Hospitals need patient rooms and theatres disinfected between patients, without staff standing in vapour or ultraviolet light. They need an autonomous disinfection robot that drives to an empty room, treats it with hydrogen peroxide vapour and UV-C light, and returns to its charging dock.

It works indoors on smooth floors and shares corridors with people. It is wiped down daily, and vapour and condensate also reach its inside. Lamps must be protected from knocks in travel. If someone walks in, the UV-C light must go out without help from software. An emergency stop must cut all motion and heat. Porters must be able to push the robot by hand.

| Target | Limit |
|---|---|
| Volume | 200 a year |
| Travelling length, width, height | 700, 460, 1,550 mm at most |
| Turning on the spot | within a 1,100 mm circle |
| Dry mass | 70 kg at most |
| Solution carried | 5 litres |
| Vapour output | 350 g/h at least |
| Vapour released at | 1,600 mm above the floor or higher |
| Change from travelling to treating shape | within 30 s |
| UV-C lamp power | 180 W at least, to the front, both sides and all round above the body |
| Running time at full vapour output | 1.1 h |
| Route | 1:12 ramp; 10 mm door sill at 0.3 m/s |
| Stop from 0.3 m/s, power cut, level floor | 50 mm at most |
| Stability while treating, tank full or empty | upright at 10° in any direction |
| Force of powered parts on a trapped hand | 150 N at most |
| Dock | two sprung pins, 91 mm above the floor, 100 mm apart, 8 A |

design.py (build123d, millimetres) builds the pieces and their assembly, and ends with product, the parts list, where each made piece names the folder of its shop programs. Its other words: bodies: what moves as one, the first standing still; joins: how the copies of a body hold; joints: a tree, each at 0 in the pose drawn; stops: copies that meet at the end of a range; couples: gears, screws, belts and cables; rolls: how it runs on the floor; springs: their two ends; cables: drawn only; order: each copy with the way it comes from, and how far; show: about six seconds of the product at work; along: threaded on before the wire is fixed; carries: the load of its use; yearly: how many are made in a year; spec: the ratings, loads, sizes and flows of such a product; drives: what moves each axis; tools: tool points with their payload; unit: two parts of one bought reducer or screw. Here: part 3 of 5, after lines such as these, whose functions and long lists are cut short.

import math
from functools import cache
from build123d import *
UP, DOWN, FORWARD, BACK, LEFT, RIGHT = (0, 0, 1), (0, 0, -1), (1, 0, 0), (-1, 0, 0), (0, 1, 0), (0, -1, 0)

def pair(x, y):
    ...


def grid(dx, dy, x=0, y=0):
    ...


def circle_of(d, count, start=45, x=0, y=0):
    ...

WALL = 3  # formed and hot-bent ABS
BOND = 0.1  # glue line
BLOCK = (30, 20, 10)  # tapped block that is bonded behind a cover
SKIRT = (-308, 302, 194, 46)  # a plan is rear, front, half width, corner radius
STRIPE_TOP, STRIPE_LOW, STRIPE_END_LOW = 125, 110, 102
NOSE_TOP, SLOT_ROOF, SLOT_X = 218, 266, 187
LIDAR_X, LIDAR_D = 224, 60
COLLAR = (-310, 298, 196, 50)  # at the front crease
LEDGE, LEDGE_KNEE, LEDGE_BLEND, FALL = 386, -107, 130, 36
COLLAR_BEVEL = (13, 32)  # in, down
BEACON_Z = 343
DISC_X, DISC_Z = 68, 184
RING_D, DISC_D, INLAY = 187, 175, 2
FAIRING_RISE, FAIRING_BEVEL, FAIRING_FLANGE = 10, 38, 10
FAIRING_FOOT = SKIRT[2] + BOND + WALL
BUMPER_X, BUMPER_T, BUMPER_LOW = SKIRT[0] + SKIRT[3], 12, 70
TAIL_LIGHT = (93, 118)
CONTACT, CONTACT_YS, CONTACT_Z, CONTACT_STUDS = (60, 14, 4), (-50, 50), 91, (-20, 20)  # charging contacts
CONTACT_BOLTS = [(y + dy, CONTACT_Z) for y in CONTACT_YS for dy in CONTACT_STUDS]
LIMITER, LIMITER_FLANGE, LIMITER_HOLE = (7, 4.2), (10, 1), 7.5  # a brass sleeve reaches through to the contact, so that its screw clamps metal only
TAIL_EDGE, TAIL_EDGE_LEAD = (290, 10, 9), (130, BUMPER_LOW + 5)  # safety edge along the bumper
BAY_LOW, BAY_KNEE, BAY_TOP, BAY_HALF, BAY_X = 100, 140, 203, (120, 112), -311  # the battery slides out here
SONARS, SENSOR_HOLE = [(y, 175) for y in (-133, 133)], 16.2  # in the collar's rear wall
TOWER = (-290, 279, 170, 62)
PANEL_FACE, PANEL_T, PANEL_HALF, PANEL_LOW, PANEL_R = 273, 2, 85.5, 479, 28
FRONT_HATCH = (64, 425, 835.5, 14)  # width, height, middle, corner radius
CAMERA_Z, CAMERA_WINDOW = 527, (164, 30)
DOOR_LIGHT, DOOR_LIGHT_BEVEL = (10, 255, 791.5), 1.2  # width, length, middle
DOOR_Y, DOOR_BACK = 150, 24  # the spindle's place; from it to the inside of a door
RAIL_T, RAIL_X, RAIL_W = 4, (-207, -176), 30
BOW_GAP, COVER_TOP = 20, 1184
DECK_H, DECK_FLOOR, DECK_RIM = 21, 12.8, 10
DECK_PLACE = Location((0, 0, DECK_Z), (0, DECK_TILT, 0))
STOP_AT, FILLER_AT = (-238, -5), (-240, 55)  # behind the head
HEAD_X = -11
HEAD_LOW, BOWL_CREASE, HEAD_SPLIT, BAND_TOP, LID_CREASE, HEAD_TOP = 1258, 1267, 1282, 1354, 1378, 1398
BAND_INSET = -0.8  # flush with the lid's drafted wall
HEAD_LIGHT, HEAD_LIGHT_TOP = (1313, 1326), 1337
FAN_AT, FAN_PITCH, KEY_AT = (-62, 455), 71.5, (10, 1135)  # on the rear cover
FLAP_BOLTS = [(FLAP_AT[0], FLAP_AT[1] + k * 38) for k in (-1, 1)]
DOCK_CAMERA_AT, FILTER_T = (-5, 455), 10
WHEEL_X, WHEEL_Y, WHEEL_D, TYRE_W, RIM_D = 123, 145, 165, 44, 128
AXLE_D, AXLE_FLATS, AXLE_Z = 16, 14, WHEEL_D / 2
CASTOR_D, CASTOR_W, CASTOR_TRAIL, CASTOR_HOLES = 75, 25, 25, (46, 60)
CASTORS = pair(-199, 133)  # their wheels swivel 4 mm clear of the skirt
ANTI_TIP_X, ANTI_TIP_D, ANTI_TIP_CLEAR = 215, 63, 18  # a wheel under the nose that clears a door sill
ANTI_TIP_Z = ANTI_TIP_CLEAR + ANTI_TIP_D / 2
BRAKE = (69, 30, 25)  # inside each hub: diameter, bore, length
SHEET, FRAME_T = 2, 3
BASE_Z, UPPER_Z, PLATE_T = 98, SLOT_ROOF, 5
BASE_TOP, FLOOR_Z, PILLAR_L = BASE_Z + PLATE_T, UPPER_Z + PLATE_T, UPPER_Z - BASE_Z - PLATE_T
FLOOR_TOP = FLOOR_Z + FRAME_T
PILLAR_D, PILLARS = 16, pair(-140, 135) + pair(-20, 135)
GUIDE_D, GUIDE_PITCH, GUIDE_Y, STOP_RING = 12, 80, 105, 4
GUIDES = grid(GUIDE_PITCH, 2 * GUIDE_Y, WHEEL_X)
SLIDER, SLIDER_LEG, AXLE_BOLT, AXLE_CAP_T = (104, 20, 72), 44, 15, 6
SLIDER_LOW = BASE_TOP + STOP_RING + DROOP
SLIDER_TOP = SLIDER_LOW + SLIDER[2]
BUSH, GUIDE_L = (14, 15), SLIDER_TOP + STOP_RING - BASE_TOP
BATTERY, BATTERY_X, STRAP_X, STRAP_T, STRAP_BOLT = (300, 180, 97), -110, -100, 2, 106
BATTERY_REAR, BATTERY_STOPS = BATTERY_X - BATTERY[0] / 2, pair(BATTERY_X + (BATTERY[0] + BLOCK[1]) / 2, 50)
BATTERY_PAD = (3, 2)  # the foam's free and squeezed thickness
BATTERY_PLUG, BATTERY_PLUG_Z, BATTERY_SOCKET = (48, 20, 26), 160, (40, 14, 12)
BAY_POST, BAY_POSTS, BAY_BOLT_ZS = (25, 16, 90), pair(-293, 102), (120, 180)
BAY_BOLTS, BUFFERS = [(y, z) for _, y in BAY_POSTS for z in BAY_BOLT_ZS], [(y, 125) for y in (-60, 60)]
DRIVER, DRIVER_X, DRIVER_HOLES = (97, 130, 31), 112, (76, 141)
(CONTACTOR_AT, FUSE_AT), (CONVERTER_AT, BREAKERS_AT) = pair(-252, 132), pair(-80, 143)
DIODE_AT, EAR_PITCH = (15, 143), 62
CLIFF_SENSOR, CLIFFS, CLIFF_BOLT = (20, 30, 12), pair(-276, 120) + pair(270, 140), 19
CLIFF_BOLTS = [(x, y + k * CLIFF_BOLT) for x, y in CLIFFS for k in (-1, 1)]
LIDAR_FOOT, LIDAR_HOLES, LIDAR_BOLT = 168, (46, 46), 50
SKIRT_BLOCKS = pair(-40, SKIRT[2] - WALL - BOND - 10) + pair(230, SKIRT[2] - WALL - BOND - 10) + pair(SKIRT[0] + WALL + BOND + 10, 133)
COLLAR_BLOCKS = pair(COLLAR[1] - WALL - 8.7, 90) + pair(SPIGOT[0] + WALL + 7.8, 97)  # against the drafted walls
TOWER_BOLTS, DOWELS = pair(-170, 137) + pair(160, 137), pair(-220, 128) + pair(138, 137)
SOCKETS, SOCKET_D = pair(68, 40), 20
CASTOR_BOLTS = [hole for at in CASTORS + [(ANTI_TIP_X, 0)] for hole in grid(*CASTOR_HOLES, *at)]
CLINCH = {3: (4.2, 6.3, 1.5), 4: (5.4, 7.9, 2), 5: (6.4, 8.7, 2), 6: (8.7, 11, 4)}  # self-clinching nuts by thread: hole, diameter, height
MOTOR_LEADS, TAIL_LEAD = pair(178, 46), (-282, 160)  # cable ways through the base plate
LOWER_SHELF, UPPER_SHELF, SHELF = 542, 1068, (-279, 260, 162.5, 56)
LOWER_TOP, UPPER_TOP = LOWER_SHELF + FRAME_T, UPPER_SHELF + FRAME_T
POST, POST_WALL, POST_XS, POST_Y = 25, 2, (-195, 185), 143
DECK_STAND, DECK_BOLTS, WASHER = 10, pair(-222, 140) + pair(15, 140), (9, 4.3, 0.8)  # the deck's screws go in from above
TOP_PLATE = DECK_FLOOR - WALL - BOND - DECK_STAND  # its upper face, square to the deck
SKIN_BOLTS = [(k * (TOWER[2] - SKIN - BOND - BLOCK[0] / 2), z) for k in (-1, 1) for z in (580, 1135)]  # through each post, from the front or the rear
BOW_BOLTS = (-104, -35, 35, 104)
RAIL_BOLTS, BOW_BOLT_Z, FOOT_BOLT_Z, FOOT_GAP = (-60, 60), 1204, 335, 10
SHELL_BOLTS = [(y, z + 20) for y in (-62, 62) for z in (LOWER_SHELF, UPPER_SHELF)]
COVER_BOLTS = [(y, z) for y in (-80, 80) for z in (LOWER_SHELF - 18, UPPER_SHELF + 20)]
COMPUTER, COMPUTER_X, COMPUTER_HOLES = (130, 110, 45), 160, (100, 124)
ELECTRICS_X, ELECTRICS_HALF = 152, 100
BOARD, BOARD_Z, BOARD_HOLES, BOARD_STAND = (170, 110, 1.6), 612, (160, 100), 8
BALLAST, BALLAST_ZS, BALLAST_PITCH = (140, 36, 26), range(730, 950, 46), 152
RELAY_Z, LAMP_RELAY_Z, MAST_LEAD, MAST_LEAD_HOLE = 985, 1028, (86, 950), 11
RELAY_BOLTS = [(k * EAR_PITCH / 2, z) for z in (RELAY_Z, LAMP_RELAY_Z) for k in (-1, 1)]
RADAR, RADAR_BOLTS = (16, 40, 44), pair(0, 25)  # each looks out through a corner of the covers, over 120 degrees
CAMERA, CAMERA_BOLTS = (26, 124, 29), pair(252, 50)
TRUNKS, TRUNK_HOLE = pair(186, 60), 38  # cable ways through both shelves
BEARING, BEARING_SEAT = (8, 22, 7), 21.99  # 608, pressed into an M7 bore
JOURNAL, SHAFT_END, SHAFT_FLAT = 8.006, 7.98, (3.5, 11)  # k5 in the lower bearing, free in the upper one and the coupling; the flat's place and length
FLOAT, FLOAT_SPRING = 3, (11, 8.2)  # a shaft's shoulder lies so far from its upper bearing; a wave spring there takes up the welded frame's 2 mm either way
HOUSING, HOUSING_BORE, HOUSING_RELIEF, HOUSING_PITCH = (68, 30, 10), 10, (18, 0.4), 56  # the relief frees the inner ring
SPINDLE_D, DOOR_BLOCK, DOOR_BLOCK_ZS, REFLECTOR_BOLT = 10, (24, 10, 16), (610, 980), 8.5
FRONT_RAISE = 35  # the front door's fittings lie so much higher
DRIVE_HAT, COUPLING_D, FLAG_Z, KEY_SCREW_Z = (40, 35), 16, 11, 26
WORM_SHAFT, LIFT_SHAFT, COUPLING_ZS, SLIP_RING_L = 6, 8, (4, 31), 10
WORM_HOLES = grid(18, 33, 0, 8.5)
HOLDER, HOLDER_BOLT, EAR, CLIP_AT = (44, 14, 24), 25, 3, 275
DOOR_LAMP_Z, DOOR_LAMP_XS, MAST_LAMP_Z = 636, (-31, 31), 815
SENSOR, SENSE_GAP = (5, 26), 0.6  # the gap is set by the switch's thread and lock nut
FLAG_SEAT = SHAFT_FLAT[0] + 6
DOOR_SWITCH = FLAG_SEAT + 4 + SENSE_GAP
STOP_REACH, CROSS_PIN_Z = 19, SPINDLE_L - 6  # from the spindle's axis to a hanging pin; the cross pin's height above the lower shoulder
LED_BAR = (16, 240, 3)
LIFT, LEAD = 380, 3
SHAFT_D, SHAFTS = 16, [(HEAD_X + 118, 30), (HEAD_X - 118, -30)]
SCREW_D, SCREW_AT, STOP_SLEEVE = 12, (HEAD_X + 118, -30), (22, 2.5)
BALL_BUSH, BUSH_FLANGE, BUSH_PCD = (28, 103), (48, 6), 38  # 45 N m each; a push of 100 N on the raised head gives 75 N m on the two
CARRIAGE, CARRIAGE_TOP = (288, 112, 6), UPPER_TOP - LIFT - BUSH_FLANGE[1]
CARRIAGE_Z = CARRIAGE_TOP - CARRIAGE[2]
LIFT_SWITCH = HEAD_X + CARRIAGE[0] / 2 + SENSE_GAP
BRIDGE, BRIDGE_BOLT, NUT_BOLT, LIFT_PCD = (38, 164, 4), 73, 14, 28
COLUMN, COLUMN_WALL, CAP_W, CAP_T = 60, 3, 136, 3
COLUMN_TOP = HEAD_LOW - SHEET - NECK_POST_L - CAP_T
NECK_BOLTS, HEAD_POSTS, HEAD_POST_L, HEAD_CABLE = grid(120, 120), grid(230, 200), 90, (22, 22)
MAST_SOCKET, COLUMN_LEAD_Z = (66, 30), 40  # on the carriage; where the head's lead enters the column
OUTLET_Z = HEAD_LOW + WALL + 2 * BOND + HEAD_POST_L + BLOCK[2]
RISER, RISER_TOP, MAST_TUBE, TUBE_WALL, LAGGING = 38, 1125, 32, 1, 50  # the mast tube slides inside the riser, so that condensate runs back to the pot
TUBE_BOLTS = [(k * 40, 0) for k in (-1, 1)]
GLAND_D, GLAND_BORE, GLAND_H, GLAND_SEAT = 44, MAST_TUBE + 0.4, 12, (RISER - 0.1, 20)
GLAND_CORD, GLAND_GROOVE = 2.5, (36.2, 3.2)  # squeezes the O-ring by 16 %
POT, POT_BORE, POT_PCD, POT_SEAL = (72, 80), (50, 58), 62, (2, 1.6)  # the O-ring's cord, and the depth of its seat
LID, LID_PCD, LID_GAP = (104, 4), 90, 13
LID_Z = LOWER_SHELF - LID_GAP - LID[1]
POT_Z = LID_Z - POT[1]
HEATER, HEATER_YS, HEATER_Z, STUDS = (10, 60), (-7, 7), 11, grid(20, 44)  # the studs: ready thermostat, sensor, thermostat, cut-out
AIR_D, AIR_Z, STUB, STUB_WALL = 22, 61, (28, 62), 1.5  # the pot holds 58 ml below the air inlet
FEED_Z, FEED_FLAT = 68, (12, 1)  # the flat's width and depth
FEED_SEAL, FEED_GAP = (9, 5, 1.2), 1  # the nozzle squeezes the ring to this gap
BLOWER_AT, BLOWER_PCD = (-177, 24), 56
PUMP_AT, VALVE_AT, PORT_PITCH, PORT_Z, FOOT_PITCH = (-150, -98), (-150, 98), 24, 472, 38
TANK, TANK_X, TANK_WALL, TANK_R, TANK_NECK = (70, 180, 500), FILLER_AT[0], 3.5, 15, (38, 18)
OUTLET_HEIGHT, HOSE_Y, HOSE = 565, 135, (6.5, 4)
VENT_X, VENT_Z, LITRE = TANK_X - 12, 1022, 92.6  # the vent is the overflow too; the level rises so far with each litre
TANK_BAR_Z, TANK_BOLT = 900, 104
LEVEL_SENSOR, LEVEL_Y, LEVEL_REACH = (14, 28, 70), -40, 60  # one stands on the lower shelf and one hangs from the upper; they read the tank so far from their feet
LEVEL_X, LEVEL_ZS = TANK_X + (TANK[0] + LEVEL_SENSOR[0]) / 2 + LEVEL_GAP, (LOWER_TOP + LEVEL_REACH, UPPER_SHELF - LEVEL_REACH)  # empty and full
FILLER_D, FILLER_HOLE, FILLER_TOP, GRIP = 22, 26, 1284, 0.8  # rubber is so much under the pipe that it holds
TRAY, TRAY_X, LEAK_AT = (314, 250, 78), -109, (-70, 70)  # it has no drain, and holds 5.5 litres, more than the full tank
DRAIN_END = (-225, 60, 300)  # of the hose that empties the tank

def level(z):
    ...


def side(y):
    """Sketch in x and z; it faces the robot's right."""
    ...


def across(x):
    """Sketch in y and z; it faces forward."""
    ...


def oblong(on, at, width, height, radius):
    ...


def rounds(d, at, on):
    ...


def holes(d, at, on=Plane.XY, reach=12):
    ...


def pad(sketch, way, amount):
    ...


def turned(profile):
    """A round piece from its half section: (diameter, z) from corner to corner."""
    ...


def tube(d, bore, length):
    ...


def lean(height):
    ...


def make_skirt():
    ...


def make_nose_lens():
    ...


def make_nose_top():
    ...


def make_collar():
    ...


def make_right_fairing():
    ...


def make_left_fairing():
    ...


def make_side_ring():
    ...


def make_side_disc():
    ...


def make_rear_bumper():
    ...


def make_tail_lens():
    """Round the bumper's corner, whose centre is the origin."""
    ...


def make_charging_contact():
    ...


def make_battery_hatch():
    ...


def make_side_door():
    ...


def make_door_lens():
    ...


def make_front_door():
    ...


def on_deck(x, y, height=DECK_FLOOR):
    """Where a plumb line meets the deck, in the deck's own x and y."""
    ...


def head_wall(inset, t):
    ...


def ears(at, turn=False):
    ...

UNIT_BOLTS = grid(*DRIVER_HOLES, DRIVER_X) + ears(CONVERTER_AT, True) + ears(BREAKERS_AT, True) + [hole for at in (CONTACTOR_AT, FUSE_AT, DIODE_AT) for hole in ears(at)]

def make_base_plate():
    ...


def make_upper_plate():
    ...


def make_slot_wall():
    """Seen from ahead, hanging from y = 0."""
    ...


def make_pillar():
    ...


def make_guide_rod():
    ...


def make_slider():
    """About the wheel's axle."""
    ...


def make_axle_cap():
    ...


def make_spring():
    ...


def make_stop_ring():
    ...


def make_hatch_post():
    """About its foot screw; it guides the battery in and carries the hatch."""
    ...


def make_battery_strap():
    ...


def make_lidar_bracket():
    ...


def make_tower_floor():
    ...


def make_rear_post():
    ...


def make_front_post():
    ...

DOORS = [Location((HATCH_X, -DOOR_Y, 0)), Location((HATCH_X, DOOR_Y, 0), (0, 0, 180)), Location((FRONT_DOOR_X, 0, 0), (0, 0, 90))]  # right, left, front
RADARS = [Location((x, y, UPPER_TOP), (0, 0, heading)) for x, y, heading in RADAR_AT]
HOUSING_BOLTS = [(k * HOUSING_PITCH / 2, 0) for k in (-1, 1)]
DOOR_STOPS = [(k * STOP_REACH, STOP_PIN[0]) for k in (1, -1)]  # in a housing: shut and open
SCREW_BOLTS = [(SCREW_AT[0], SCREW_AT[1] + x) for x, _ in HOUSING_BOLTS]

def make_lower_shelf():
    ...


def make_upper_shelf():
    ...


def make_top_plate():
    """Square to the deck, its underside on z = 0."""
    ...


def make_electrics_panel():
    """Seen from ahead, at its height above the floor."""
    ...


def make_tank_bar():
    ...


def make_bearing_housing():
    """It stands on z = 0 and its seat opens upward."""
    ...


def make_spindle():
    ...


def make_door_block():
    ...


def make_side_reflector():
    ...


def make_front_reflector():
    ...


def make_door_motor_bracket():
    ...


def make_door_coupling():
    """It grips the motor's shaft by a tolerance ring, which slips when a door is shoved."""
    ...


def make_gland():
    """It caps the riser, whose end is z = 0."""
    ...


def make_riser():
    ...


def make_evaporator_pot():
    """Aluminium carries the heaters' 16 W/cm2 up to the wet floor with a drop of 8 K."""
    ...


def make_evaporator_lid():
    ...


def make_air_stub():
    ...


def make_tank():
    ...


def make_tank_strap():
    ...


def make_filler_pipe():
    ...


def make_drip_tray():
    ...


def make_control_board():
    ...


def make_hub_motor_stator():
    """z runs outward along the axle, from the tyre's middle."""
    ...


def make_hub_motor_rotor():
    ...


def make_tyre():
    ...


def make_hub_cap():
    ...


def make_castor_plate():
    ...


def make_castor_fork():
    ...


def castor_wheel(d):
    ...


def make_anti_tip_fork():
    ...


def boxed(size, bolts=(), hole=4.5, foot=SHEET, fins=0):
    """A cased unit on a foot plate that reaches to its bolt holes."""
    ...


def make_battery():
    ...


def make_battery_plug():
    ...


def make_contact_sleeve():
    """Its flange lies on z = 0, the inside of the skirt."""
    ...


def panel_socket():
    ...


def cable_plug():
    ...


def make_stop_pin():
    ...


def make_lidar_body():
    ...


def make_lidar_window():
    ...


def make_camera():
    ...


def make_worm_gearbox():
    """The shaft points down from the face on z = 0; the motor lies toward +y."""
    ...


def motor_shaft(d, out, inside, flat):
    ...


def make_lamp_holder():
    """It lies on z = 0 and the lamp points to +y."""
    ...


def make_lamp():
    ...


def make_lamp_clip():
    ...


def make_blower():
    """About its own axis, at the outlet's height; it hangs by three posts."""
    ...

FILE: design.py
def make_air_heater():
    """From its outlet spigot to the socket that takes the blower's spout."""
    bore = AIR_D - 2 * STUB_WALL
    return turned([(bore, 0), (AIR_D, 0), (AIR_D, 16), (36, 16), (36, 58), (AIR_D, 58), (AIR_D, 42), (bore, 42)])


def stud_part(length):
    """A thermostat or sensor on an M4 stud."""
    return turned([(0, -5), (4, -5), (4, 0), (16, 0), (16, length), (0, length)])


def hung_unit():
    """Foot and two hose barbs of pump and valve; z = 0 is the shelf's underside."""
    ports = [(k * PORT_PITCH / 2, 0) for k in (-1, 1)]
    pad(oblong(Plane.XY, [(0, 0)], FOOT_PITCH + 10, 24, 3), DOWN, 8)
    with Locations(*[(x, y, PORT_Z - LOWER_SHELF) for x, y in ports]):
        add(turned([(0, 0), (HOSE[1] - 0.4, 0), (HOSE[1] + 0.8, 5), (HOSE[1], 5), (HOSE[1], 30), (0, 30)]))
    holes(3, [(k * FOOT_PITCH / 2, 0) for k in (-1, 1)], reach=7)
    holes(2.5, ports, level(PORT_Z - LOWER_SHELF), 34)
    holes(2.5, [(0, PORT_Z - LOWER_SHELF + 33)], across(0), PORT_PITCH / 2)


def make_pump():
    with BuildPart() as pump:
        extrude(rounds(48, [(0, -31)], side(0)), amount=12, both=True)
        pad(rounds(30, [(0, -31)], side(0)), LEFT, 58)
        hung_unit()
    return pump.part


def make_drain_valve():
    with BuildPart() as valve:
        pad(oblong(level(-8), [(0, 0)], 26, 22, 3), DOWN, 24)
        pad(oblong(level(-30), [(0, 0)], 36, 18, 3), DOWN, 22)
        hung_unit()
    return valve.part


def hose(points):
    with BuildPart() as piece:
        with BuildLine() as path:
            FilletPolyline(*points, radius=18) if len(points) > 2 else Line(*points)
        with BuildSketch(Plane(path.line @ 0, z_dir=path.line % 0)):
            Circle(HOSE[0] / 2)
            Circle(HOSE[1] / 2, mode=Mode.SUBTRACT)
        sweep()
    return piece.part


def tank_hose(unit):
    way = math.copysign(1, unit[1])
    port = (unit[0] - PORT_PITCH / 2, unit[1])
    return hose([(TANK_X, way * (TANK[1] / 2 + 6), OUTLET_HEIGHT), (TANK_X, way * HOSE_Y, OUTLET_HEIGHT), (TANK_X, way * HOSE_Y, 500), (TANK_X, way * 105, 430), (*port, 430), (*port, PORT_Z + 10)])


def make_feed_hose():
    port = (PUMP_AT[0] + PORT_PITCH / 2, PUMP_AT[1])
    return hose([(*port, PORT_Z + 10), (*port, 440), (HEAD_X, port[1], 440), (HEAD_X, port[1], POT_Z + FEED_Z), (HEAD_X, -POT[0] / 2 - 8, POT_Z + FEED_Z)])


def make_drain_hose():
    """It hangs stoppered over the drip tray, and is led out through the service flap to empty the tank."""
    port = (VALVE_AT[0] + PORT_PITCH / 2, VALVE_AT[1])
    return hose([(*port, PORT_Z + 10), (*port, 400), (*DRAIN_END[:2], 380), DRAIN_END])


def make_vent_hose():
    tray = (VENT_X + 12, TRAY[1] / 2 - 25)
    return hose([(VENT_X, TANK[1] / 2 + 6, VENT_Z), (VENT_X, HOSE_Y, VENT_Z), (VENT_X, HOSE_Y, 400), (*tray, 350), (*tray, FLOOR_TOP + 15)])


def barb(stem, depth, collar):
    return turned([(2.5, -depth), (stem, -depth), (stem, 0), (collar, 0), (collar, 5), (HOSE[1], 5), (HOSE[1], 13), (HOSE[1] + 0.8, 13), (HOSE[1] - 0.4, 18), (2.5, 18)])


def grommet(bore, hole, t, rim=8):
    """Its flange lies on z = 0, and its lip snaps under a wall of thickness t."""
    bore, waist, lip = bore - GRIP, hole + 0.2, hole + 1
    return turned([(bore, -t - 2), (hole - 0.4, -t - 2), (lip, -t - 0.2), (waist, -t - 0.2), (waist, 0), (hole + rim, 0), (hole + rim, 3), (bore, 3)])


def o_ring(bore, cord):
    with BuildPart() as ring:
        Torus((bore + cord) / 2, cord / 2)
    return ring.part


def make_fan():
    with BuildPart() as fan:
        pad(oblong(Plane.XY, [(0, 0)], 80, 80, 4), UP, 25)
        holes(76.4, [(0, 0)], reach=30)
        pad(rounds(35, [(0, 0)], Plane.XY), UP, 22)
        with BuildSketch(Plane.XY):
            with PolarLocations(28, 4, 45):
                Rectangle(26, 4)
        extrude(amount=3)
        with PolarLocations(26, 7), Locations(Location((0, 0, 13), (35, 0, 0))):
            Box(21, 19, 1.2)
        holes(4, grid(FAN_PITCH, FAN_PITCH), reach=30)
    return fan.part


def make_fan_filter():
    """A honeycomb of catalyst, which breaks down the peroxide in the air that the tower draws in."""
    with BuildPart() as filter_:
        pad(oblong(Plane.XY, [(0, 0)], 80, 80, 4), UP, FILTER_T)
        with BuildSketch():
            with GridLocations(8, 8, 8, 8):
                Rectangle(7, 7)
        extrude(amount=FILTER_T, mode=Mode.SUBTRACT)
        holes(4.5, grid(FAN_PITCH, FAN_PITCH))
    return filter_.part


def panel_part(head, thread, depth):
    """A switch or lamp: head is its outline in front of the panel, which lies on z = 0."""
    return turned([(0, -depth), (thread - 2, -depth), (thread - 2, -16), (thread, -16), (thread, 0), *head])


def make_head_led_strip():
    with BuildPart() as strip:
        add(head_wall(BAND_INSET + WALL + BOND, 1.5))
        extrude(oblong(across(120), [(0, sum(HEAD_LIGHT) / 2)], 400, 10, 0), amount=80, dir=FORWARD, mode=Mode.INTERSECT)
    return strip.part


def standoff(d, flats, length, stud=0):
    with BuildPart() as piece:
        with BuildSketch():
            RegularPolygon(flats / 2, 6, major_radius=False)
        extrude(amount=length)
        holes(d, [(0, 0)], level(length), min(length - 2, 12))
        pad(rounds(d, [(0, 0)], Plane.XY), DOWN, stud) if stud else holes(d, [(0, 0)])
    return piece.part


def make_switch_nut():
    with BuildPart() as nut:
        with BuildSketch():
            RegularPolygon(4, 6, major_radius=False)
            Circle(SENSOR[0] / 2, mode=Mode.SUBTRACT)
        extrude(amount=2.5)
    return nut.part


def screw(name):
    """ISO 7380 button, ISO 4762 cap, ISO 10642 countersunk or ISO 4026 set screw."""
    standard, size = name.split(" M")
    d, length = map(float, size.split("x"))
    head = {"ISO7380": {3: 5.7, 4: 7.6, 5: 9.5, 6: 10.5, 8: 14}, "ISO4762": {4: 7, 5: 8.5}}.get(standard, {}).get(d, 2.24 * d)
    profile = {"ISO7380": [(d, 0), (head, 0), (head, 0.1 * d), (0.85 * head, 0.3 * d), (0.9 * d, 0.55 * d), (0, 0.55 * d)],
               "ISO4762": [(d, 0), (head, 0), (head, 0.9 * d), (0.9 * head, d), (0, d)],
               "ISO10642": [(d, -0.62 * d), (head, 0), (0, 0)], "ISO4026": [(d, 0), (0, 0)]}[standard]
    with BuildPart() as piece:
        add(turned([(0, -length), (0.77 * d, -length), (d, 0.12 * d - length), *profile]))
        with BuildSketch(level(profile[-1][1])):
            RegularPolygon(0.28 * d, 6, major_radius=False)
        extrude(amount=-0.35 * d, mode=Mode.SUBTRACT)
    return piece.part


# ---- Where the units and screws sit
def seat(point, way=UP):
    return Plane(point, z_dir=way).location


def seats(points, z, way=UP):
    return [seat((x, y, z), way) for x, y in points]


def seats_across(points, x, way):
    return [seat((x, y, z), way) for y, z in points]


def within(units, places):
    return [unit * place for unit in units for place in places]


def lamp_place(x, y, z):
    """On a face that looks to +y, the lamp pointing up."""
    return Plane((x, y, z), BACK, LEFT).location


FLIP = Location((0, 0, 0), (180, 0, 0))
HAND = [Location(), Location((0, 0, 0), (0, 0, 180))]  # right, left
MAST = Location((HEAD_X, 0, 0))
SLIDERS = [Location((WHEEL_X, y, AXLE_Z)) for _, y in pair(0, GUIDE_Y)]
WHEELS = [Location((WHEEL_X, 0, AXLE_Z)) * hand * Location((0, -WHEEL_Y, 0), (90, 0, 0)) for hand in HAND]
DISCS = [Location((DISC_X, 0, DISC_Z)) * hand * Location((0, INLAY - BOND - FAIRING_FOOT - FAIRING_RISE, 0), (90, 0, 0)) for hand in HAND]
FITTINGS = [door * Location((0, 0, up)) for door, up in zip(DOORS, (0, 0, FRONT_RAISE))]
DRIVES = [door * Location((0, 0, UPPER_TOP)) for door in DOORS]
LIFT_DRIVE = Location((*SCREW_AT, LOWER_SHELF), (0, 0, 90)) * FLIP
BRIDGES = [MAST * hand * Location((SHAFTS[0][0] - HEAD_X, 0, UPPER_TOP)) for hand in HAND]
HOUSINGS = within(DOORS, [Location((0, 0, LOWER_TOP)), Location((0, 0, UPPER_SHELF)) * FLIP])
HOUSINGS += [Location((*SCREW_AT, LOWER_TOP), (0, 0, 90)), Location((*SCREW_AT, UPPER_TOP + BRIDGE[2] + HOUSING[2]), (0, 0, 90)) * FLIP]
BEARINGS = within(HOUSINGS, [Location((0, 0, HOUSING[2] - BEARING[2]))])
LAMP_SETS = [within([fitting], [lamp_place(x, DOOR_BLOCK[1] + SHEET, DOOR_LAMP_Z) for x in xs]) for fitting, xs in zip(FITTINGS, (DOOR_LAMP_XS, DOOR_LAMP_XS, [0]))]
LAMP_SETS.append([MAST * Location((0, 0, 0), (0, 0, 90 * k)) * lamp_place(0, COLUMN / 2, MAST_LAMP_Z) for k in range(4)])
LAMPS = sum(LAMP_SETS, [])
EVAPORATOR = Location((HEAD_X, 0, POT_Z))
PANEL, ELECTRICS = across(PANEL_FACE - PANEL_T).location, across(ELECTRICS_X + SHEET).location
REAR = Plane((TOWER[0], 0, 0), LEFT, FORWARD).location
BEACON = seat((COLLAR[1] + lean(LEDGE - COLLAR_BEVEL[1] - BEACON_Z) + BOND / 2, 0, BEACON_Z), (1, 0, lean(1)))
SONAR_SEATS = [seat((COLLAR[0] - lean(LEDGE - COLLAR_BEVEL[1] - z) - BOND / 2, y, z), (-1, 0, lean(1))) for y, z in SONARS]
DOCK_CAMERA = seat((TOWER[0], *DOCK_CAMERA_AT), BACK)
STOP, KEY = DECK_PLACE * Location((*STOP_AT, DECK_FLOOR)), seat((TOWER[0], *KEY_AT), BACK)
UNDER_NUT = Location((0, 0, -WALL - BOND / 2)) * FLIP
TANK_TOP = LOWER_TOP + TANK[2] + TANK_NECK[1]
TANK_OUTLETS = [seat((x, way * TANK[1] / 2, z), (0, way, 0)) for x, way, z in ((TANK_X, -1, OUTLET_HEIGHT), (TANK_X, 1, OUTLET_HEIGHT), (VENT_X, 1, VENT_Z))]
FEED = EVAPORATOR * seat((0, FEED_FLAT[1] - POT[0] / 2, FEED_Z), RIGHT)
STUD_SEATS = within([EVAPORATOR], seats(STUDS, 0, DOWN))
MAST_PLUG = MAST * seat((*MAST_SOCKET, CARRIAGE_Z), DOWN)
RISER_END = Location((HEAD_X, 0, RISER_TOP))
SKIN_POSTS = [(POST_XS[1], FORWARD), (POST_XS[0], BACK)]  # and the way that their screws come from

BARBS = [  # the hose, and the seat of the clip that holds it behind the barb
    *[(hose, outlet * Location((0, 0, 8))) for hose, outlet in zip(("Suction hose-1", "Valve hose-1", "Vent hose-1"), TANK_OUTLETS)],
    *[(hose, seat((x + k * PORT_PITCH / 2, y, PORT_Z + 9.5), DOWN))
      for hose, (x, y), k in (("Suction hose-1", PUMP_AT, -1), ("Feed hose-1", PUMP_AT, 1), ("Valve hose-1", VALVE_AT, -1), ("Drain hose-1", VALVE_AT, 1))],
    ("Feed hose-1", seat((HEAD_X, -POT[0] / 2 - 8.5, POT_Z + FEED_Z), RIGHT))]
BLOCKS = {  # by the piece that they are bonded to
    "Skirt-1": [Location((x, y, BASE_TOP), (0, 0, 90 * (x < -200))) for x, y in SKIRT_BLOCKS],
    "Collar-1": [Location((x, y, FLOOR_Z), (0, 0, 90)) for x, y in COLLAR_BLOCKS],
    **{skin: [Plane((x - way[0] * POST / 2, y, z), LEFT, (-way[0], 0, 0)).location for x, way in SKIN_POSTS for y, z in SKIN_BOLTS if y * hand > 0]
       for skin, hand in (("Right skin-1", -1), ("Left skin-1", 1))},
    "Outlet plate-1": [MAST * Location((x, y, OUTLET_Z - BOND - BLOCK[2])) for x, y in HEAD_POSTS],
    "Base plate-1": [Location((x, y, BASE_TOP), (0, 0, 90)) for x, y in BATTERY_STOPS],
    "Rear cover-1": [REAR * Location((y, z, WALL)) for y, z in FLAP_BOLTS],
}

SCREWS = {  # by what they fasten: standard and size, places
    "castors": ("ISO7380 M6x12", seats(CASTOR_BOLTS, BASE_Z - 2.5, DOWN)),
    "pillar feet": ("ISO7380 M6x16", seats(PILLARS, BASE_Z, DOWN)),
    "guide feet": ("ISO7380 M6x16", seats(GUIDES, BASE_Z, DOWN)),
    "upper plate": ("ISO7380 M6x16", seats(PILLARS + GUIDES, FLOOR_Z)),
    "battery strap": ("ISO7380 M5x8", seats(pair(STRAP_X, STRAP_BOLT), BASE_TOP + STRAP_T)),
    "battery stops": ("ISO7380 M4x12", seats(BATTERY_STOPS, BASE_Z, DOWN)),
    "hatch posts": ("ISO7380 M6x16", seats(BAY_POSTS, BASE_Z, DOWN)),
    "battery hatch": ("ISO7380 M4x10", seats_across(BAY_BOLTS, BAY_X - SHEET, BACK)),
    "cliff sensors": ("ISO7380 M3x6", seats(CLIFF_BOLTS, BASE_Z - SHEET, DOWN)),
    "base units": ("ISO7380 M4x8", seats(UNIT_BOLTS, BASE_TOP + SHEET)),
    "lidar": ("ISO7380 M3x6", seats(grid(*LIDAR_HOLES, LIDAR_X), LIDAR_FOOT - SHEET, DOWN)),
    "lidar bracket": ("ISO7380 M4x8", seats(pair(LIDAR_X, LIDAR_BOLT), BASE_TOP + SHEET)),
    "contacts": ("ISO7380 M4x20", seats_across(CONTACT_BOLTS, SKIRT[0] + WALL + LIMITER_FLANGE[1], FORWARD)),
    "skirt": ("ISO7380 M4x12", seats(SKIRT_BLOCKS, BASE_Z, DOWN)),
    "collar": ("ISO7380 M4x12", seats(COLLAR_BLOCKS, UPPER_Z, DOWN)),
    "tower": ("ISO7380 M6x12", seats(TOWER_BOLTS, FLOOR_TOP)),
    "computer": ("ISO7380 M3x10", seats(grid(*COMPUTER_HOLES, COMPUTER_X), FLOOR_TOP + 4)),
    "board": ("ISO7380 M3x6", within([ELECTRICS], seats(grid(*BOARD_HOLES, 0, BOARD_Z), BOARD_STAND + BOARD[2]))),
    "ballasts": ("ISO7380 M3x6", within([ELECTRICS], seats([(k * BALLAST_PITCH / 2, z) for k in (-1, 1) for z in BALLAST_ZS], SHEET))),
    "relays": ("ISO7380 M4x6", within([ELECTRICS], seats(RELAY_BOLTS, SHEET))),
    "radars": ("ISO7380 M3x8", within(RADARS, seats(RADAR_BOLTS, SHEET))),
    "camera": ("ISO7380 M3x8", seats(CAMERA_BOLTS, LOWER_TOP)),
    "hung units": ("ISO7380 M3x8", seats(circle_of(BLOWER_PCD, 3, 90, *BLOWER_AT) + [(x + k * FOOT_PITCH / 2, y) for x, y in (PUMP_AT, VALVE_AT) for k in (-1, 1)], LOWER_TOP)),
    "pot": ("ISO7380 M4x12", seats(circle_of(POT_PCD, 4, x=HEAD_X), LID_Z + LID[1])),

    "heaters": ("ISO4026 M4x5", seats([(HEAD_X, y) for y in HEATER_YS], POT_Z + HEATER_Z - HEATER[0] / 2 - 5, DOWN)),
    "evaporator": ("ISO7380 M4x20", seats(circle_of(LID_PCD, 4, x=HEAD_X), LOWER_TOP)),
    "tank": ("ISO7380 M5x8", seats_across([(k * TANK_BOLT, TANK_BAR_Z) for k in (-1, 1)], TANK_X + TANK[0] / 2 - STRAP_T, BACK)),
    "shaft feet": ("ISO7380 M6x12", seats(SHAFTS, LOWER_SHELF, DOWN)),
    "shaft tops": ("ISO7380 M6x12", seats(SHAFTS, UPPER_TOP + BRIDGE[2])),
    "bridges": ("ISO7380 M4x10", within(BRIDGES, seats(pair(0, BRIDGE_BOLT), BRIDGE[2]))),
    "top housing": ("ISO7380 M4x12", seats(SCREW_BOLTS, UPPER_TOP, DOWN)),
    "lift motor": ("ISO7380 M3x6", within([LIFT_DRIVE], seats(circle_of(LIFT_PCD, 4), DRIVE_HAT[1] - SHEET, DOWN))),
    "lift drive": ("ISO7380 M4x12", within([LIFT_DRIVE], seats(HOUSING_BOLTS, SHEET))),
    "lift coupling": ("ISO4026 M4x5", within([LIFT_DRIVE], [seat((SHAFT_FLAT[0] + 5, 0, FLAG_Z), FORWARD), seat((8, 0, KEY_SCREW_Z), FORWARD)])),
    "ball bushes": ("ISO4762 M4x8", seats([hole for at in SHAFTS for hole in circle_of(BUSH_PCD, 4, 45, *at)], CARRIAGE_TOP + 1.9)),
    "lead nut": ("ISO7380 M4x12", seats(circle_of(2 * NUT_BOLT, 2, 0, *SCREW_AT), CARRIAGE_TOP)),
    "mast tube": ("ISO7380 M4x8", within([MAST], seats(TUBE_BOLTS, COLUMN_TOP + 2 * CAP_T))),
    "bowl": ("ISO7380 M4x10", within([MAST], seats(HEAD_POSTS, HEAD_LOW, DOWN))),
    "neck flange": ("ISO7380 M4x12", within([MAST], seats(NECK_BOLTS, HEAD_LOW + WALL + BOND / 2))),
    "neck": ("ISO7380 M4x10", within([MAST], seats(NECK_BOLTS, COLUMN_TOP, DOWN))),
    "skins": ("ISO7380 M4x35", [place for x, way in SKIN_POSTS for place in seats_across(SKIN_BOLTS, x + way[0] * POST / 2, way)]),
    "deck": ("ISO7380 M4x10", within([DECK_PLACE], seats(DECK_BOLTS, DECK_FLOOR + WASHER[2]))),
    "front shell": ("ISO10642 M3x8", seats_across(SHELL_BOLTS, PANEL_FACE - PANEL_T - 0.14, FORWARD)),
    "fan": ("ISO7380 M4x20", seats_across(grid(FAN_PITCH, FAN_PITCH, *FAN_AT), TOWER[0], BACK)),
    "rear cover": ("ISO7380 M4x8", seats_across(COVER_BOLTS, TOWER[0], BACK)),
    "flap": ("ISO7380 M4x12", seats_across(FLAP_BOLTS, TOWER[0] - INLAY, BACK)),
    "rail": ("ISO7380 M5x12", [seat((TOWER[0] - RAIL_T - out, y, z), BACK) for ys, out, z in ((BOW_BOLTS, BOW_GAP, BOW_BOLT_Z), (RAIL_BOLTS, 0, FOOT_BOLT_Z)) for y in ys]),
}
for k, slider in enumerate(SLIDERS):
    SCREWS[f"axle {k}"] = ("ISO7380 M5x16", within([slider], seats([(x * AXLE_BOLT, 0) for x in (-1, 1)], -AXLE_FLATS / 2 - AXLE_CAP_T, DOWN)))
for k, lamps in enumerate(LAMP_SETS):
    lamp_screw = "ISO7380 M3x8" if k < len(DOORS) else "ISO7380 M3x6"
    SCREWS[f"holders {k}"] = (lamp_screw, within(lamps, seats([(x * HOLDER_BOLT, HOLDER[1] / 2) for x in (-1, 1)], EAR)))
    SCREWS[f"clips {k}"] = (lamp_screw, within(lamps, seats([(HOLDER_BOLT, CLIP_AT)], EAR)))
for k, (door, fitting, drive) in enumerate(zip(DOORS, FITTINGS, DRIVES)):
    SCREWS[f"blocks {k}"] = ("ISO4026 M4x5", [fitting * seat((0, DOOR_BLOCK[1], z), LEFT) for z in DOOR_BLOCK_ZS])
    SCREWS[f"reflector {k}"] = ("ISO7380 M3x8", [fitting * seat((x * REFLECTOR_BOLT, DOOR_BLOCK[1] + SHEET, z), LEFT) for x in (-1, 1) for z in DOOR_BLOCK_ZS])
    SCREWS[f"door foot {k}"] = ("ISO7380 M4x10", within([door], seats(HOUSING_BOLTS, LOWER_SHELF, DOWN)))
    SCREWS[f"door motor {k}"] = ("ISO7380 M3x6", within([drive], seats(WORM_HOLES, DRIVE_HAT[1] - SHEET, DOWN)))
    SCREWS[f"door drive {k}"] = ("ISO7380 M4x12", within([drive], seats(HOUSING_BOLTS, SHEET)))
    SCREWS[f"flag {k}"] = ("ISO4762 M4x6", [drive * seat((FLAG_SEAT, 0, FLAG_Z), FORWARD)])  # bears on the spindle's flat, and its head works the position switches


def behind(grip, *uses):
    """Seats on the far side of the sheet that these screws pass; grip is from their heads to there."""
    return [place * Location((0, 0, -grip)) * FLIP for use in uses for place in SCREWS[use][1]]


def at_level(places, z):
    return [place for place in places if abs(place.position.Z - z) < 30]


NUTS = [  # the piece that they are pressed into, thread, places
    ("Base plate-1", 6, seats(CASTOR_BOLTS, BASE_TOP)),
    ("Upper plate-1", 6, seats(TOWER_BOLTS, UPPER_Z, DOWN)),
    ("Tower floor-1", 5, seats_across([(y, FOOT_BOLT_Z) for y in RAIL_BOLTS], TOWER[0] + WALL + FOOT_GAP + FRAME_T, FORWARD)),
    ("Tower floor-1", 3, seats(grid(*COMPUTER_HOLES, COMPUTER_X), FLOOR_Z, DOWN)),
    ("Top plate-1", 5, seats_across([(y, BOW_BOLT_Z) for y in BOW_BOLTS], TOWER[0] + WALL + FRAME_T, FORWARD)),
    ("Top plate-1", 4, within([DECK_PLACE], seats(DECK_BOLTS, TOP_PLATE - FRAME_T, DOWN))),
    ("Upper shelf-1", 3, behind(SHEET + FRAME_T, "radars")),
    *[(name, d, at_level(places, z)) for name, z in (("Lower shelf-1", LOWER_SHELF), ("Upper shelf-1", UPPER_SHELF))
      for d, places in ((3, seats_across(SHELL_BOLTS, PANEL_FACE - PANEL_T - WALL - BOND - FRAME_T, BACK)), (4, behind(WALL + FRAME_T, "rear cover") + behind(BRIDGE[2] + FRAME_T, "bridges")))],
    ("Electrics panel-1", 3, behind(BOARD[2] + BOARD_STAND + SHEET, "board") + behind(2 * SHEET, "ballasts")),
    ("Electrics panel-1", 4, behind(2 * SHEET, "relays")),
    *[(name, 3, behind(EAR + SHEET, f"holders {k}", f"clips {k}")) for k, name in enumerate(("Side reflector-1", "Side reflector-2", "Front reflector-1"))],
    ("Column cap-1", 4, behind(2 * CAP_T, "mast tube")),
]


def clinch_nuts(d):
    hole, outer, height = CLINCH[d]
    nut = turned([(d, -0.9), (hole, -0.9), (hole, 0), (outer, 0), (outer, height), (d, height)])
    return [place * nut for _, thread, places in NUTS if thread == d for place in places]


def nuts_in(piece):
    """The clinch nuts of one piece, each by name with its place."""
    found = {}
    for d in CLINCH:
        hosts = [(host, place) for host, thread, places in NUTS if thread == d for place in places]
        found |= {f"Clinch nut M{d}-{k}": place for k, (host, place) in enumerate(hosts, 1) if host == piece}
    return found


def switch_seats(door, lift):
    """On the axes of the position switches: so far from a door's spindle, and at this x for the lift's two."""
    return within(DRIVES, [hand * seat((door, 0, FLAG_Z), FORWARD) for hand in HAND]) + [seat((lift, 0, CARRIAGE_TOP - 3 + up), FORWARD) for up in (0, LIFT)]


def screw_piece(size):
    standard, thread = size.split()
    return {"ISO7380": "Button screw", "ISO4762": "Cap screw", "ISO10642": "Countersunk screw", "ISO4026": "Set screw"}[standard] + " " + thread


def screws(size):
    piece = screw(size)
    return [place * piece for kind, places in SCREWS.values() if kind == size for place in places]


def copies(piece, count, first=1):
    return [f"{piece}-{k}" for k in range(first, first + count)]


def screws_of(*uses):
    found = []
    for use in uses:
        size, places = SCREWS[use]
        earlier = sum(len(others) for kind, others in list(SCREWS.values())[:list(SCREWS).index(use)] if kind == size)
        found += copies(screw_piece(size), len(places), earlier + 1)
    return found


def blocks_of(cover):
    return copies("Cover block", len(BLOCKS[cover]), 1 + sum(map(len, list(BLOCKS.values())[:list(BLOCKS).index(cover)])))


def lamps_of(k, piece):
    return copies(piece, len(LAMP_SETS[k]), 1 + sum(map(len, LAMP_SETS[:k])))


def many(piece, places):
    return [place * piece for place in places]


if __name__ == "__main__":
    assembly = Compound(children=[
        Location((0, 0, BASE_Z)) * make_base_plate(),  # Base plate-1
        *clinch_nuts(3),  # Clinch nut M3
        *clinch_nuts(4),  # Clinch nut M4
        *clinch_nuts(5),  # Clinch nut M5
        *clinch_nuts(6),  # Clinch nut M6
        *many(grommet(13, 16, PLATE_T), seats(MOTOR_LEADS + [TAIL_LEAD], BASE_TOP)),  # Cable grommet
        *many(make_castor_plate(), seats(CASTORS, BASE_Z)),  # Castor plate
        *many(make_castor_fork(), seats(CASTORS, BASE_Z)),  # Castor fork
        *many(castor_wheel(CASTOR_D), [seat((x - CASTOR_TRAIL, y, CASTOR_D / 2), LEFT) for x, y in CASTORS]),  # Castor wheel
        Location((ANTI_TIP_X, 0, BASE_Z)) * make_anti_tip_fork(),  # Anti-tip fork-1
        seat((ANTI_TIP_X, 0, ANTI_TIP_Z), LEFT) * castor_wheel(ANTI_TIP_D),  # Anti-tip wheel-1
        *many(boxed(CLIFF_SENSOR, pair(0, CLIFF_BOLT), 3.4), [Location((x, y, BASE_Z)) * FLIP for x, y in CLIFFS]),  # Cliff sensor
        *many(make_pillar(), seats(PILLARS, BASE_TOP)),  # Pillar
        *many(make_guide_rod(), seats(GUIDES, BASE_TOP)),  # Guide rod
        *many(make_stop_ring(), seats(GUIDES, BASE_TOP) + seats(GUIDES, SLIDER_TOP)),  # Stop ring
        *many(make_spring(), seats(GUIDES, SLIDER_TOP)),  # Spring
        *many(make_slider(), SLIDERS),  # Slider
        *many(tube(BUSH[0] + 0.05, GUIDE_D + 0.02, BUSH[1]), within(SLIDERS, [Location((k * GUIDE_PITCH / 2, 0, z - AXLE_Z)) for z in (SLIDER_LOW, SLIDER_TOP - BUSH[1]) for k in (-1, 1)])),  # Slider bush
        *many(make_axle_cap(), within(SLIDERS, [Location((0, 0, -AXLE_FLATS / 2 - AXLE_CAP_T))])),  # Axle cap
        *many(make_hub_motor_stator(), WHEELS),  # Hub motor stator
        *many(tube(*BRAKE), within(WHEELS, [Location((0, 0, -15.9))])),  # Wheel brake
        *many(make_hub_motor_rotor(), WHEELS),  # Hub motor rotor
        *many(make_tyre(), WHEELS),  # Tyre
        *many(make_hub_cap(), WHEELS),  # Hub cap
        Location((BATTERY_X, 0, BASE_TOP)) * make_battery(),  # Battery-1
        Plane((BATTERY_REAR, 0, BATTERY_PLUG_Z), LEFT, BACK).location * make_battery_plug(),  # Battery plug-1
        Location((STRAP_X, 0, BASE_TOP)) * make_battery_strap(),  # Battery strap-1
        Location((STRAP_X, 0, BASE_TOP + BATTERY[2] + BATTERY_PAD[1])) * FLIP * boxed((50, 140, BATTERY_PAD[0])),  # Battery pad-1
        *many(make_hatch_post(), seats(BAY_POSTS, BASE_TOP)),  # Hatch post
        across(BAY_X - SHEET).location * make_battery_hatch(),  # Battery hatch-1
        *many(boxed((30, 30, BATTERY_REAR - BAY_X + 1)), seats_across(BUFFERS, BAY_X, FORWARD)),  # Battery buffer
        Location((DRIVER_X, 0, BASE_TOP)) * boxed(DRIVER, grid(*DRIVER_HOLES), fins=9),  # Wheel driver-1
        Location((*CONTACTOR_AT, BASE_TOP)) * boxed((40, 48, 55), ears((0, 0))),  # Contactor-1
        Location((*FUSE_AT, BASE_TOP)) * boxed((26, 48, 28), ears((0, 0))),  # Main fuse-1
        Location((*BREAKERS_AT, BASE_TOP)) * boxed((48, 36, 36), ears((0, 0), True)),  # Breaker block-1
        Location((*DIODE_AT, BASE_TOP)) * boxed((30, 48, 20), ears((0, 0))),  # Charge diode-1
        Location((*CONVERTER_AT, BASE_TOP)) * boxed((50, 52, 28), ears((0, 0), True), fins=5),  # Converter-1
        Location((LIDAR_X, 0, BASE_TOP)) * make_lidar_bracket(),  # Lidar bracket-1
        Location((LIDAR_X, 0, LIDAR_FOOT)) * make_lidar_body(),  # Lidar body-1
        Location((LIDAR_X, 0, LIDAR_FOOT)) * make_lidar_window(),  # Lidar window-1
        Location() * make_skirt(),  # Skirt-1
        Location() * make_nose_lens(),  # Nose lens-1
        Location() * make_nose_top(),  # Nose top-1
        Location() * make_right_fairing(),  # Right fairing-1
        Location() * make_left_fairing(),  # Left fairing-1
        *many(make_side_ring(), DISCS),  # Side ring
        *many(make_side_disc(), DISCS),  # Side disc
        Location() * make_rear_bumper(),  # Rear bumper-1
        *many(make_tail_lens(), [Location((BUMPER_X, 0, sum(TAIL_LIGHT) / 2), (turn, 0, 0)) * Location((0, SKIRT[3] - SKIRT[2], 0)) for turn in (0, 180)]),  # Tail lens
        *many(make_charging_contact(), [Plane((SKIRT[0] - BOND - BUMPER_T, y, CONTACT_Z), RIGHT, BACK).location for y in CONTACT_YS]),  # Charging contact
        *many(make_contact_sleeve(), seats_across(CONTACT_BOLTS, SKIRT[0] + WALL, FORWARD)),  # Contact sleeve
        Plane((SKIRT[0] - BOND - BUMPER_T, 0, TAIL_EDGE_LEAD[1]), RIGHT, BACK).location * boxed(TAIL_EDGE),  # Tail edge-1
        Location((0, 0, UPPER_Z)) * make_upper_plate(),  # Upper plate-1
        across(SLOT_X - SHEET).location * Location((0, UPPER_Z)) * make_slot_wall(),  # Slot wall-1
        *many(turned([(0, 0), (7.2, 0), (8, 0.6), (8, 14.5), (6.5, 16), (0, 16)]), seats(DOWELS, UPPER_Z)),  # Dowel
        Location((*SOCKETS[0], FLOOR_Z)) * panel_socket(),  # Tower socket-1
        Location((*SOCKETS[0], FLOOR_Z)) * cable_plug(),  # Tower plug-1
        Location((*SOCKETS[1], FLOOR_Z)) * panel_socket(),  # Signal socket-1
        Location((*SOCKETS[1], FLOOR_Z)) * cable_plug(),  # Signal plug-1
        Location() * make_collar(),  # Collar-1
        BEACON * panel_part([(23, 0), (23, 2), (20, 5), (14, 7.5), (7, 8.7), (0, 9)], 16, 38),  # Warning lamp-1
        BEACON * UNDER_NUT * tube(19, 16, 5),  # Warning lamp nut-1
        *many(panel_part([(19, 0), (19, 2), (17, 3), (0, 3)], 16, 28), SONAR_SEATS),  # Sonar
        *many(tube(19, 16, 5), within([*SONAR_SEATS, DOCK_CAMERA], [UNDER_NUT])),  # Sensor nut
        Location((0, 0, FLOOR_Z)) * make_tower_floor(),  # Tower floor-1
        *many(make_rear_post(), seats(pair(POST_XS[0], POST_Y), FLOOR_TOP)),  # Rear post
        *many(make_front_post(), seats(pair(POST_XS[1], POST_Y), FLOOR_TOP)),  # Front post
        Location((0, 0, LOWER_SHELF)) * make_lower_shelf(),  # Lower shelf-1
        Location((0, 0, UPPER_SHELF)) * make_upper_shelf(),  # Upper shelf-1
        *many(grommet(34, TRUNK_HOLE, FRAME_T, 6), seats(TRUNKS, LOWER_TOP) + seats(TRUNKS, UPPER_TOP)),  # Trunk grommet
        DECK_PLACE * Location((0, 0, TOP_PLATE - FRAME_T)) * make_top_plate(),  # Top plate-1
        across(ELECTRICS_X).location * make_electrics_panel(),  # Electrics panel-1
        across(TANK_X + TANK[0] / 2).location * Location((0, TANK_BAR_Z)) * make_tank_bar(),  # Tank bar-1
        Location((COMPUTER_X, 0, FLOOR_TOP)) * boxed(COMPUTER, grid(*COMPUTER_HOLES), 3.4, 4, 11),  # Computer-1
        *many(standoff(3, 5.5, BOARD_STAND, 5), within([ELECTRICS], seats(grid(*BOARD_HOLES, 0, BOARD_Z), 0))),  # Board standoff
        ELECTRICS * Location((0, BOARD_Z, BOARD_STAND)) * make_control_board(),  # Control board-1
        *many(boxed(BALLAST, [(k * BALLAST_PITCH / 2, 0) for k in (-1, 1)], 3.4), [ELECTRICS * Location((0, z)) for z in BALLAST_ZS]),  # Ballast
        ELECTRICS * Location((0, RELAY_Z)) * boxed((50, 44, 24), ears((0, 0), True)),  # Heater relay-1
        ELECTRICS * Location((0, LAMP_RELAY_Z)) * boxed((50, 30, 24), ears((0, 0), True)),  # Lamp relay-1
        ELECTRICS * Location(MAST_LEAD) * grommet(8, MAST_LEAD_HOLE, SHEET, 6),  # Mast lead grommet-1
        *many(boxed(RADAR, RADAR_BOLTS, 3.4), RADARS),  # Presence radar
        Location((0, 0, CAMERA_Z)) * make_camera(),  # Depth camera-1
        Location((TRAY_X, 0, FLOOR_TOP)) * make_drip_tray(),  # Drip tray-1
        Location((*LEAK_AT, FLOOR_TOP + INLAY)) * boxed((24, 16, 8)),  # Leak sensor-1
        Location((TANK_X, 0, LOWER_TOP)) * make_tank(),  # Tank-1
        Plane((TANK_X + TANK[0] / 2, 0, TANK_BAR_Z), UP, BACK).location * make_tank_strap(),  # Tank strap-1
        *many(barb(6, TANK_WALL, 14), TANK_OUTLETS),  # Tank outlet
        *many(boxed(LEVEL_SENSOR), [Location((LEVEL_X, LEVEL_Y, LOWER_TOP)), Location((LEVEL_X, LEVEL_Y, UPPER_SHELF)) * FLIP]),  # Level sensor
        *many(grommet(FILLER_D - GRIP, FILLER_HOLE, TANK_WALL), [Location((*FILLER_AT, TANK_TOP)), DECK_PLACE * Location((*on_deck(*FILLER_AT), DECK_FLOOR))]),  # Filler grommet
        Location((*FILLER_AT, LOWER_TOP + TANK[2])) * make_filler_pipe(),  # Filler pipe-1
        Location((*FILLER_AT, FILLER_TOP)) * turned([(1.5, 4), (32, 4), (34, 2), (34, -12), (FILLER_D - 0.3, -12), (FILLER_D - 0.3, 0), (1.5, 0)]),  # Filler cap-1
        Location((*PUMP_AT, LOWER_SHELF)) * make_pump(),  # Pump-1
        Location((*VALVE_AT, LOWER_SHELF)) * make_drain_valve(),  # Drain valve-1
        Location() * tank_hose(PUMP_AT),  # Suction hose-1
        Location() * tank_hose(VALVE_AT),  # Valve hose-1
        Location() * make_feed_hose(),  # Feed hose-1
        Location() * make_drain_hose(),  # Drain hose-1
        Location(DRAIN_END) * turned([(0, -8), (10, -8), (10, 0), (HOSE[1] + 0.4, 0), (HOSE[1] + 0.4, 9), (HOSE[1] - 0.4, 12), (0, 12)]),  # Drain stopper-1
        Location() * make_vent_hose(),  # Vent hose-1
        *many(tube(HOSE[0] + 0.6, HOSE[0] - 0.4, 4), [place for _, place in BARBS]),  # Tube clip
        Location((*BLOWER_AT, POT_Z + AIR_Z)) * make_blower(),  # Blower-1
        EVAPORATOR * seat((-68, 0, AIR_Z), BACK) * make_air_heater(),  # Air heater-1
        EVAPORATOR * seat((-46, 0, AIR_Z), BACK) * tube(AIR_D + 6, AIR_D, 38),  # Air hose-1
        *many(tube(AIR_D + 7, AIR_D + 5.4, 8), [EVAPORATOR * seat((x, 0, AIR_Z), BACK) for x in (-50, -73)]),  # Hose clip
        EVAPORATOR * make_evaporator_pot(),  # Evaporator pot-1
        EVAPORATOR * seat((-STUB[0], 0, AIR_Z), BACK) * make_air_stub(),  # Air stub-1
        EVAPORATOR * Location((0, 0, POT[1] - POT_SEAL[1] / 2)) * o_ring(POT_BORE[0], POT_SEAL[0]),  # Pot seal-1
        Location((HEAD_X, 0, LID_Z)) * make_evaporator_lid(),  # Evaporator lid-1
        Location((HEAD_X, 0, LID_Z)) * make_riser(),  # Riser-1
        Location((HEAD_X, 0, LOWER_TOP)) * tube(LAGGING, RISER - GRIP, RISER_TOP - GLAND_SEAT[1] - 2 - LOWER_TOP),  # Riser lagging-1
        RISER_END * make_gland(),  # Gland-1
        RISER_END * Location((0, 0, GLAND_H / 2)) * o_ring(MAST_TUBE, GLAND_CORD),  # Gland seal-1
        RISER_END * Location((0, 0, -14)) * tube(GLAND_D + 1.6, GLAND_D - 0.04, 7),  # Gland clip-1
        *many(tube(9, 4.3, LID_GAP), seats(circle_of(LID_PCD, 4, x=HEAD_X), LID_Z + LID[1])),  # Heat break
        *many(turned([(0, 0), (HEATER[0], 0), HEATER, (0, HEATER[1])]), [EVAPORATOR * seat((POT[0] / 2 - 2, y, HEATER_Z), BACK) for y in HEATER_YS]),  # Heater
        STUD_SEATS[0] * stud_part(12),  # Ready thermostat-1
        STUD_SEATS[1] * stud_part(10),  # Pot sensor-1
        STUD_SEATS[2] * stud_part(12),  # Thermostat-1
        STUD_SEATS[3] * stud_part(14),  # Thermal cut-out-1
        FEED * Location((0, 0, (FEED_GAP - FEED_SEAL[2]) / 2)) * tube(*FEED_SEAL),  # Feed seal-1
        FEED * Location((0, 0, FEED_GAP)) * barb(5, 15, FEED_SEAL[0]),  # Feed nozzle-1
        *many(make_bearing_housing(), HOUSINGS),  # Bearing housing
        *many(tube(BEARING[1], 12.6, BEARING[2]), BEARINGS),  # Bearing outer ring
        *many(tube(12.5, BEARING[0], BEARING[2]), BEARINGS),  # Bearing inner ring
        *many(tube(*FLOAT_SPRING, FLOAT), within(HOUSINGS[1::2], [Location((0, 0, HOUSING[2]))])),  # Wave spring
        *many(make_spindle(), within(DOORS, [Location((0, 0, LOWER_TOP + HOUSING[2]))])),  # Spindle
        *many(make_stop_pin(), within(DOORS, [seat((-SPINDLE_D / 2, 0, LOWER_TOP + HOUSING[2] + CROSS_PIN_Z), FORWARD)]) + within(HOUSINGS[1:6:2], seats(DOOR_STOPS, 0))),  # Stop pin
        *many(make_door_block(), within(FITTINGS, [Location((0, 0, z)) for z in DOOR_BLOCK_ZS])),  # Door block
        *many(make_side_door(), DOORS[:2]),  # Side door
        *many(make_door_lens(), within(DOORS[:2], [Location((0, -DOOR_BACK, DOOR_LIGHT[2]), (90, 0, 0))])),  # Door lens
        *many(boxed(LED_BAR), within(DOORS[:2], [Location((0, BOND - DOOR_BACK, DOOR_LIGHT[2]), (-90, 0, 0))]) + [Plane((SKIRT[1] - WALL, 0, (STRIPE_TOP + STRIPE_LOW) / 2), UP, BACK).location]),  # LED bar
        PANEL * Location((0, FRONT_HATCH[2])) * make_front_door(),  # Front door-1
        *many(make_side_reflector(), FITTINGS[:2]),  # Side reflector
        FITTINGS[2] * make_front_reflector(),  # Front reflector-1
        *many(make_lamp_holder(), LAMPS),  # Lamp holder
        *many(make_lamp(), LAMPS),  # UV lamp
        *many(make_lamp_clip(), within(LAMPS, [Location((0, CLIP_AT))])),  # Lamp clip
        *many(make_door_motor_bracket(), DRIVES),  # Door motor bracket
        *many(make_worm_gearbox(), within(DRIVES, [Location((0, 0, DRIVE_HAT[1]))])),  # Door motor
        *many(motor_shaft(WORM_SHAFT, 14, 21.9, 5.5), within(DRIVES, [Location((0, 0, DRIVE_HAT[1]))])),  # Door motor shaft
        *many(make_door_coupling(), DRIVES),  # Door coupling

        *many(tube(BEARING[0], WORM_SHAFT, SLIP_RING_L), within(DRIVES, [Location((0, 0, COUPLING_ZS[1] - SLIP_RING_L))])),  # Tolerance ring
        *many(turned([(0, 0), (SENSOR[0], 0), SENSOR, (0, SENSOR[1])]), switch_seats(DOOR_SWITCH, LIFT_SWITCH)),  # Position switch
        *many(make_switch_nut(), switch_seats(DRIVE_HAT[0] / 2 + SHEET, ELECTRICS_X + SHEET)),  # Switch nut
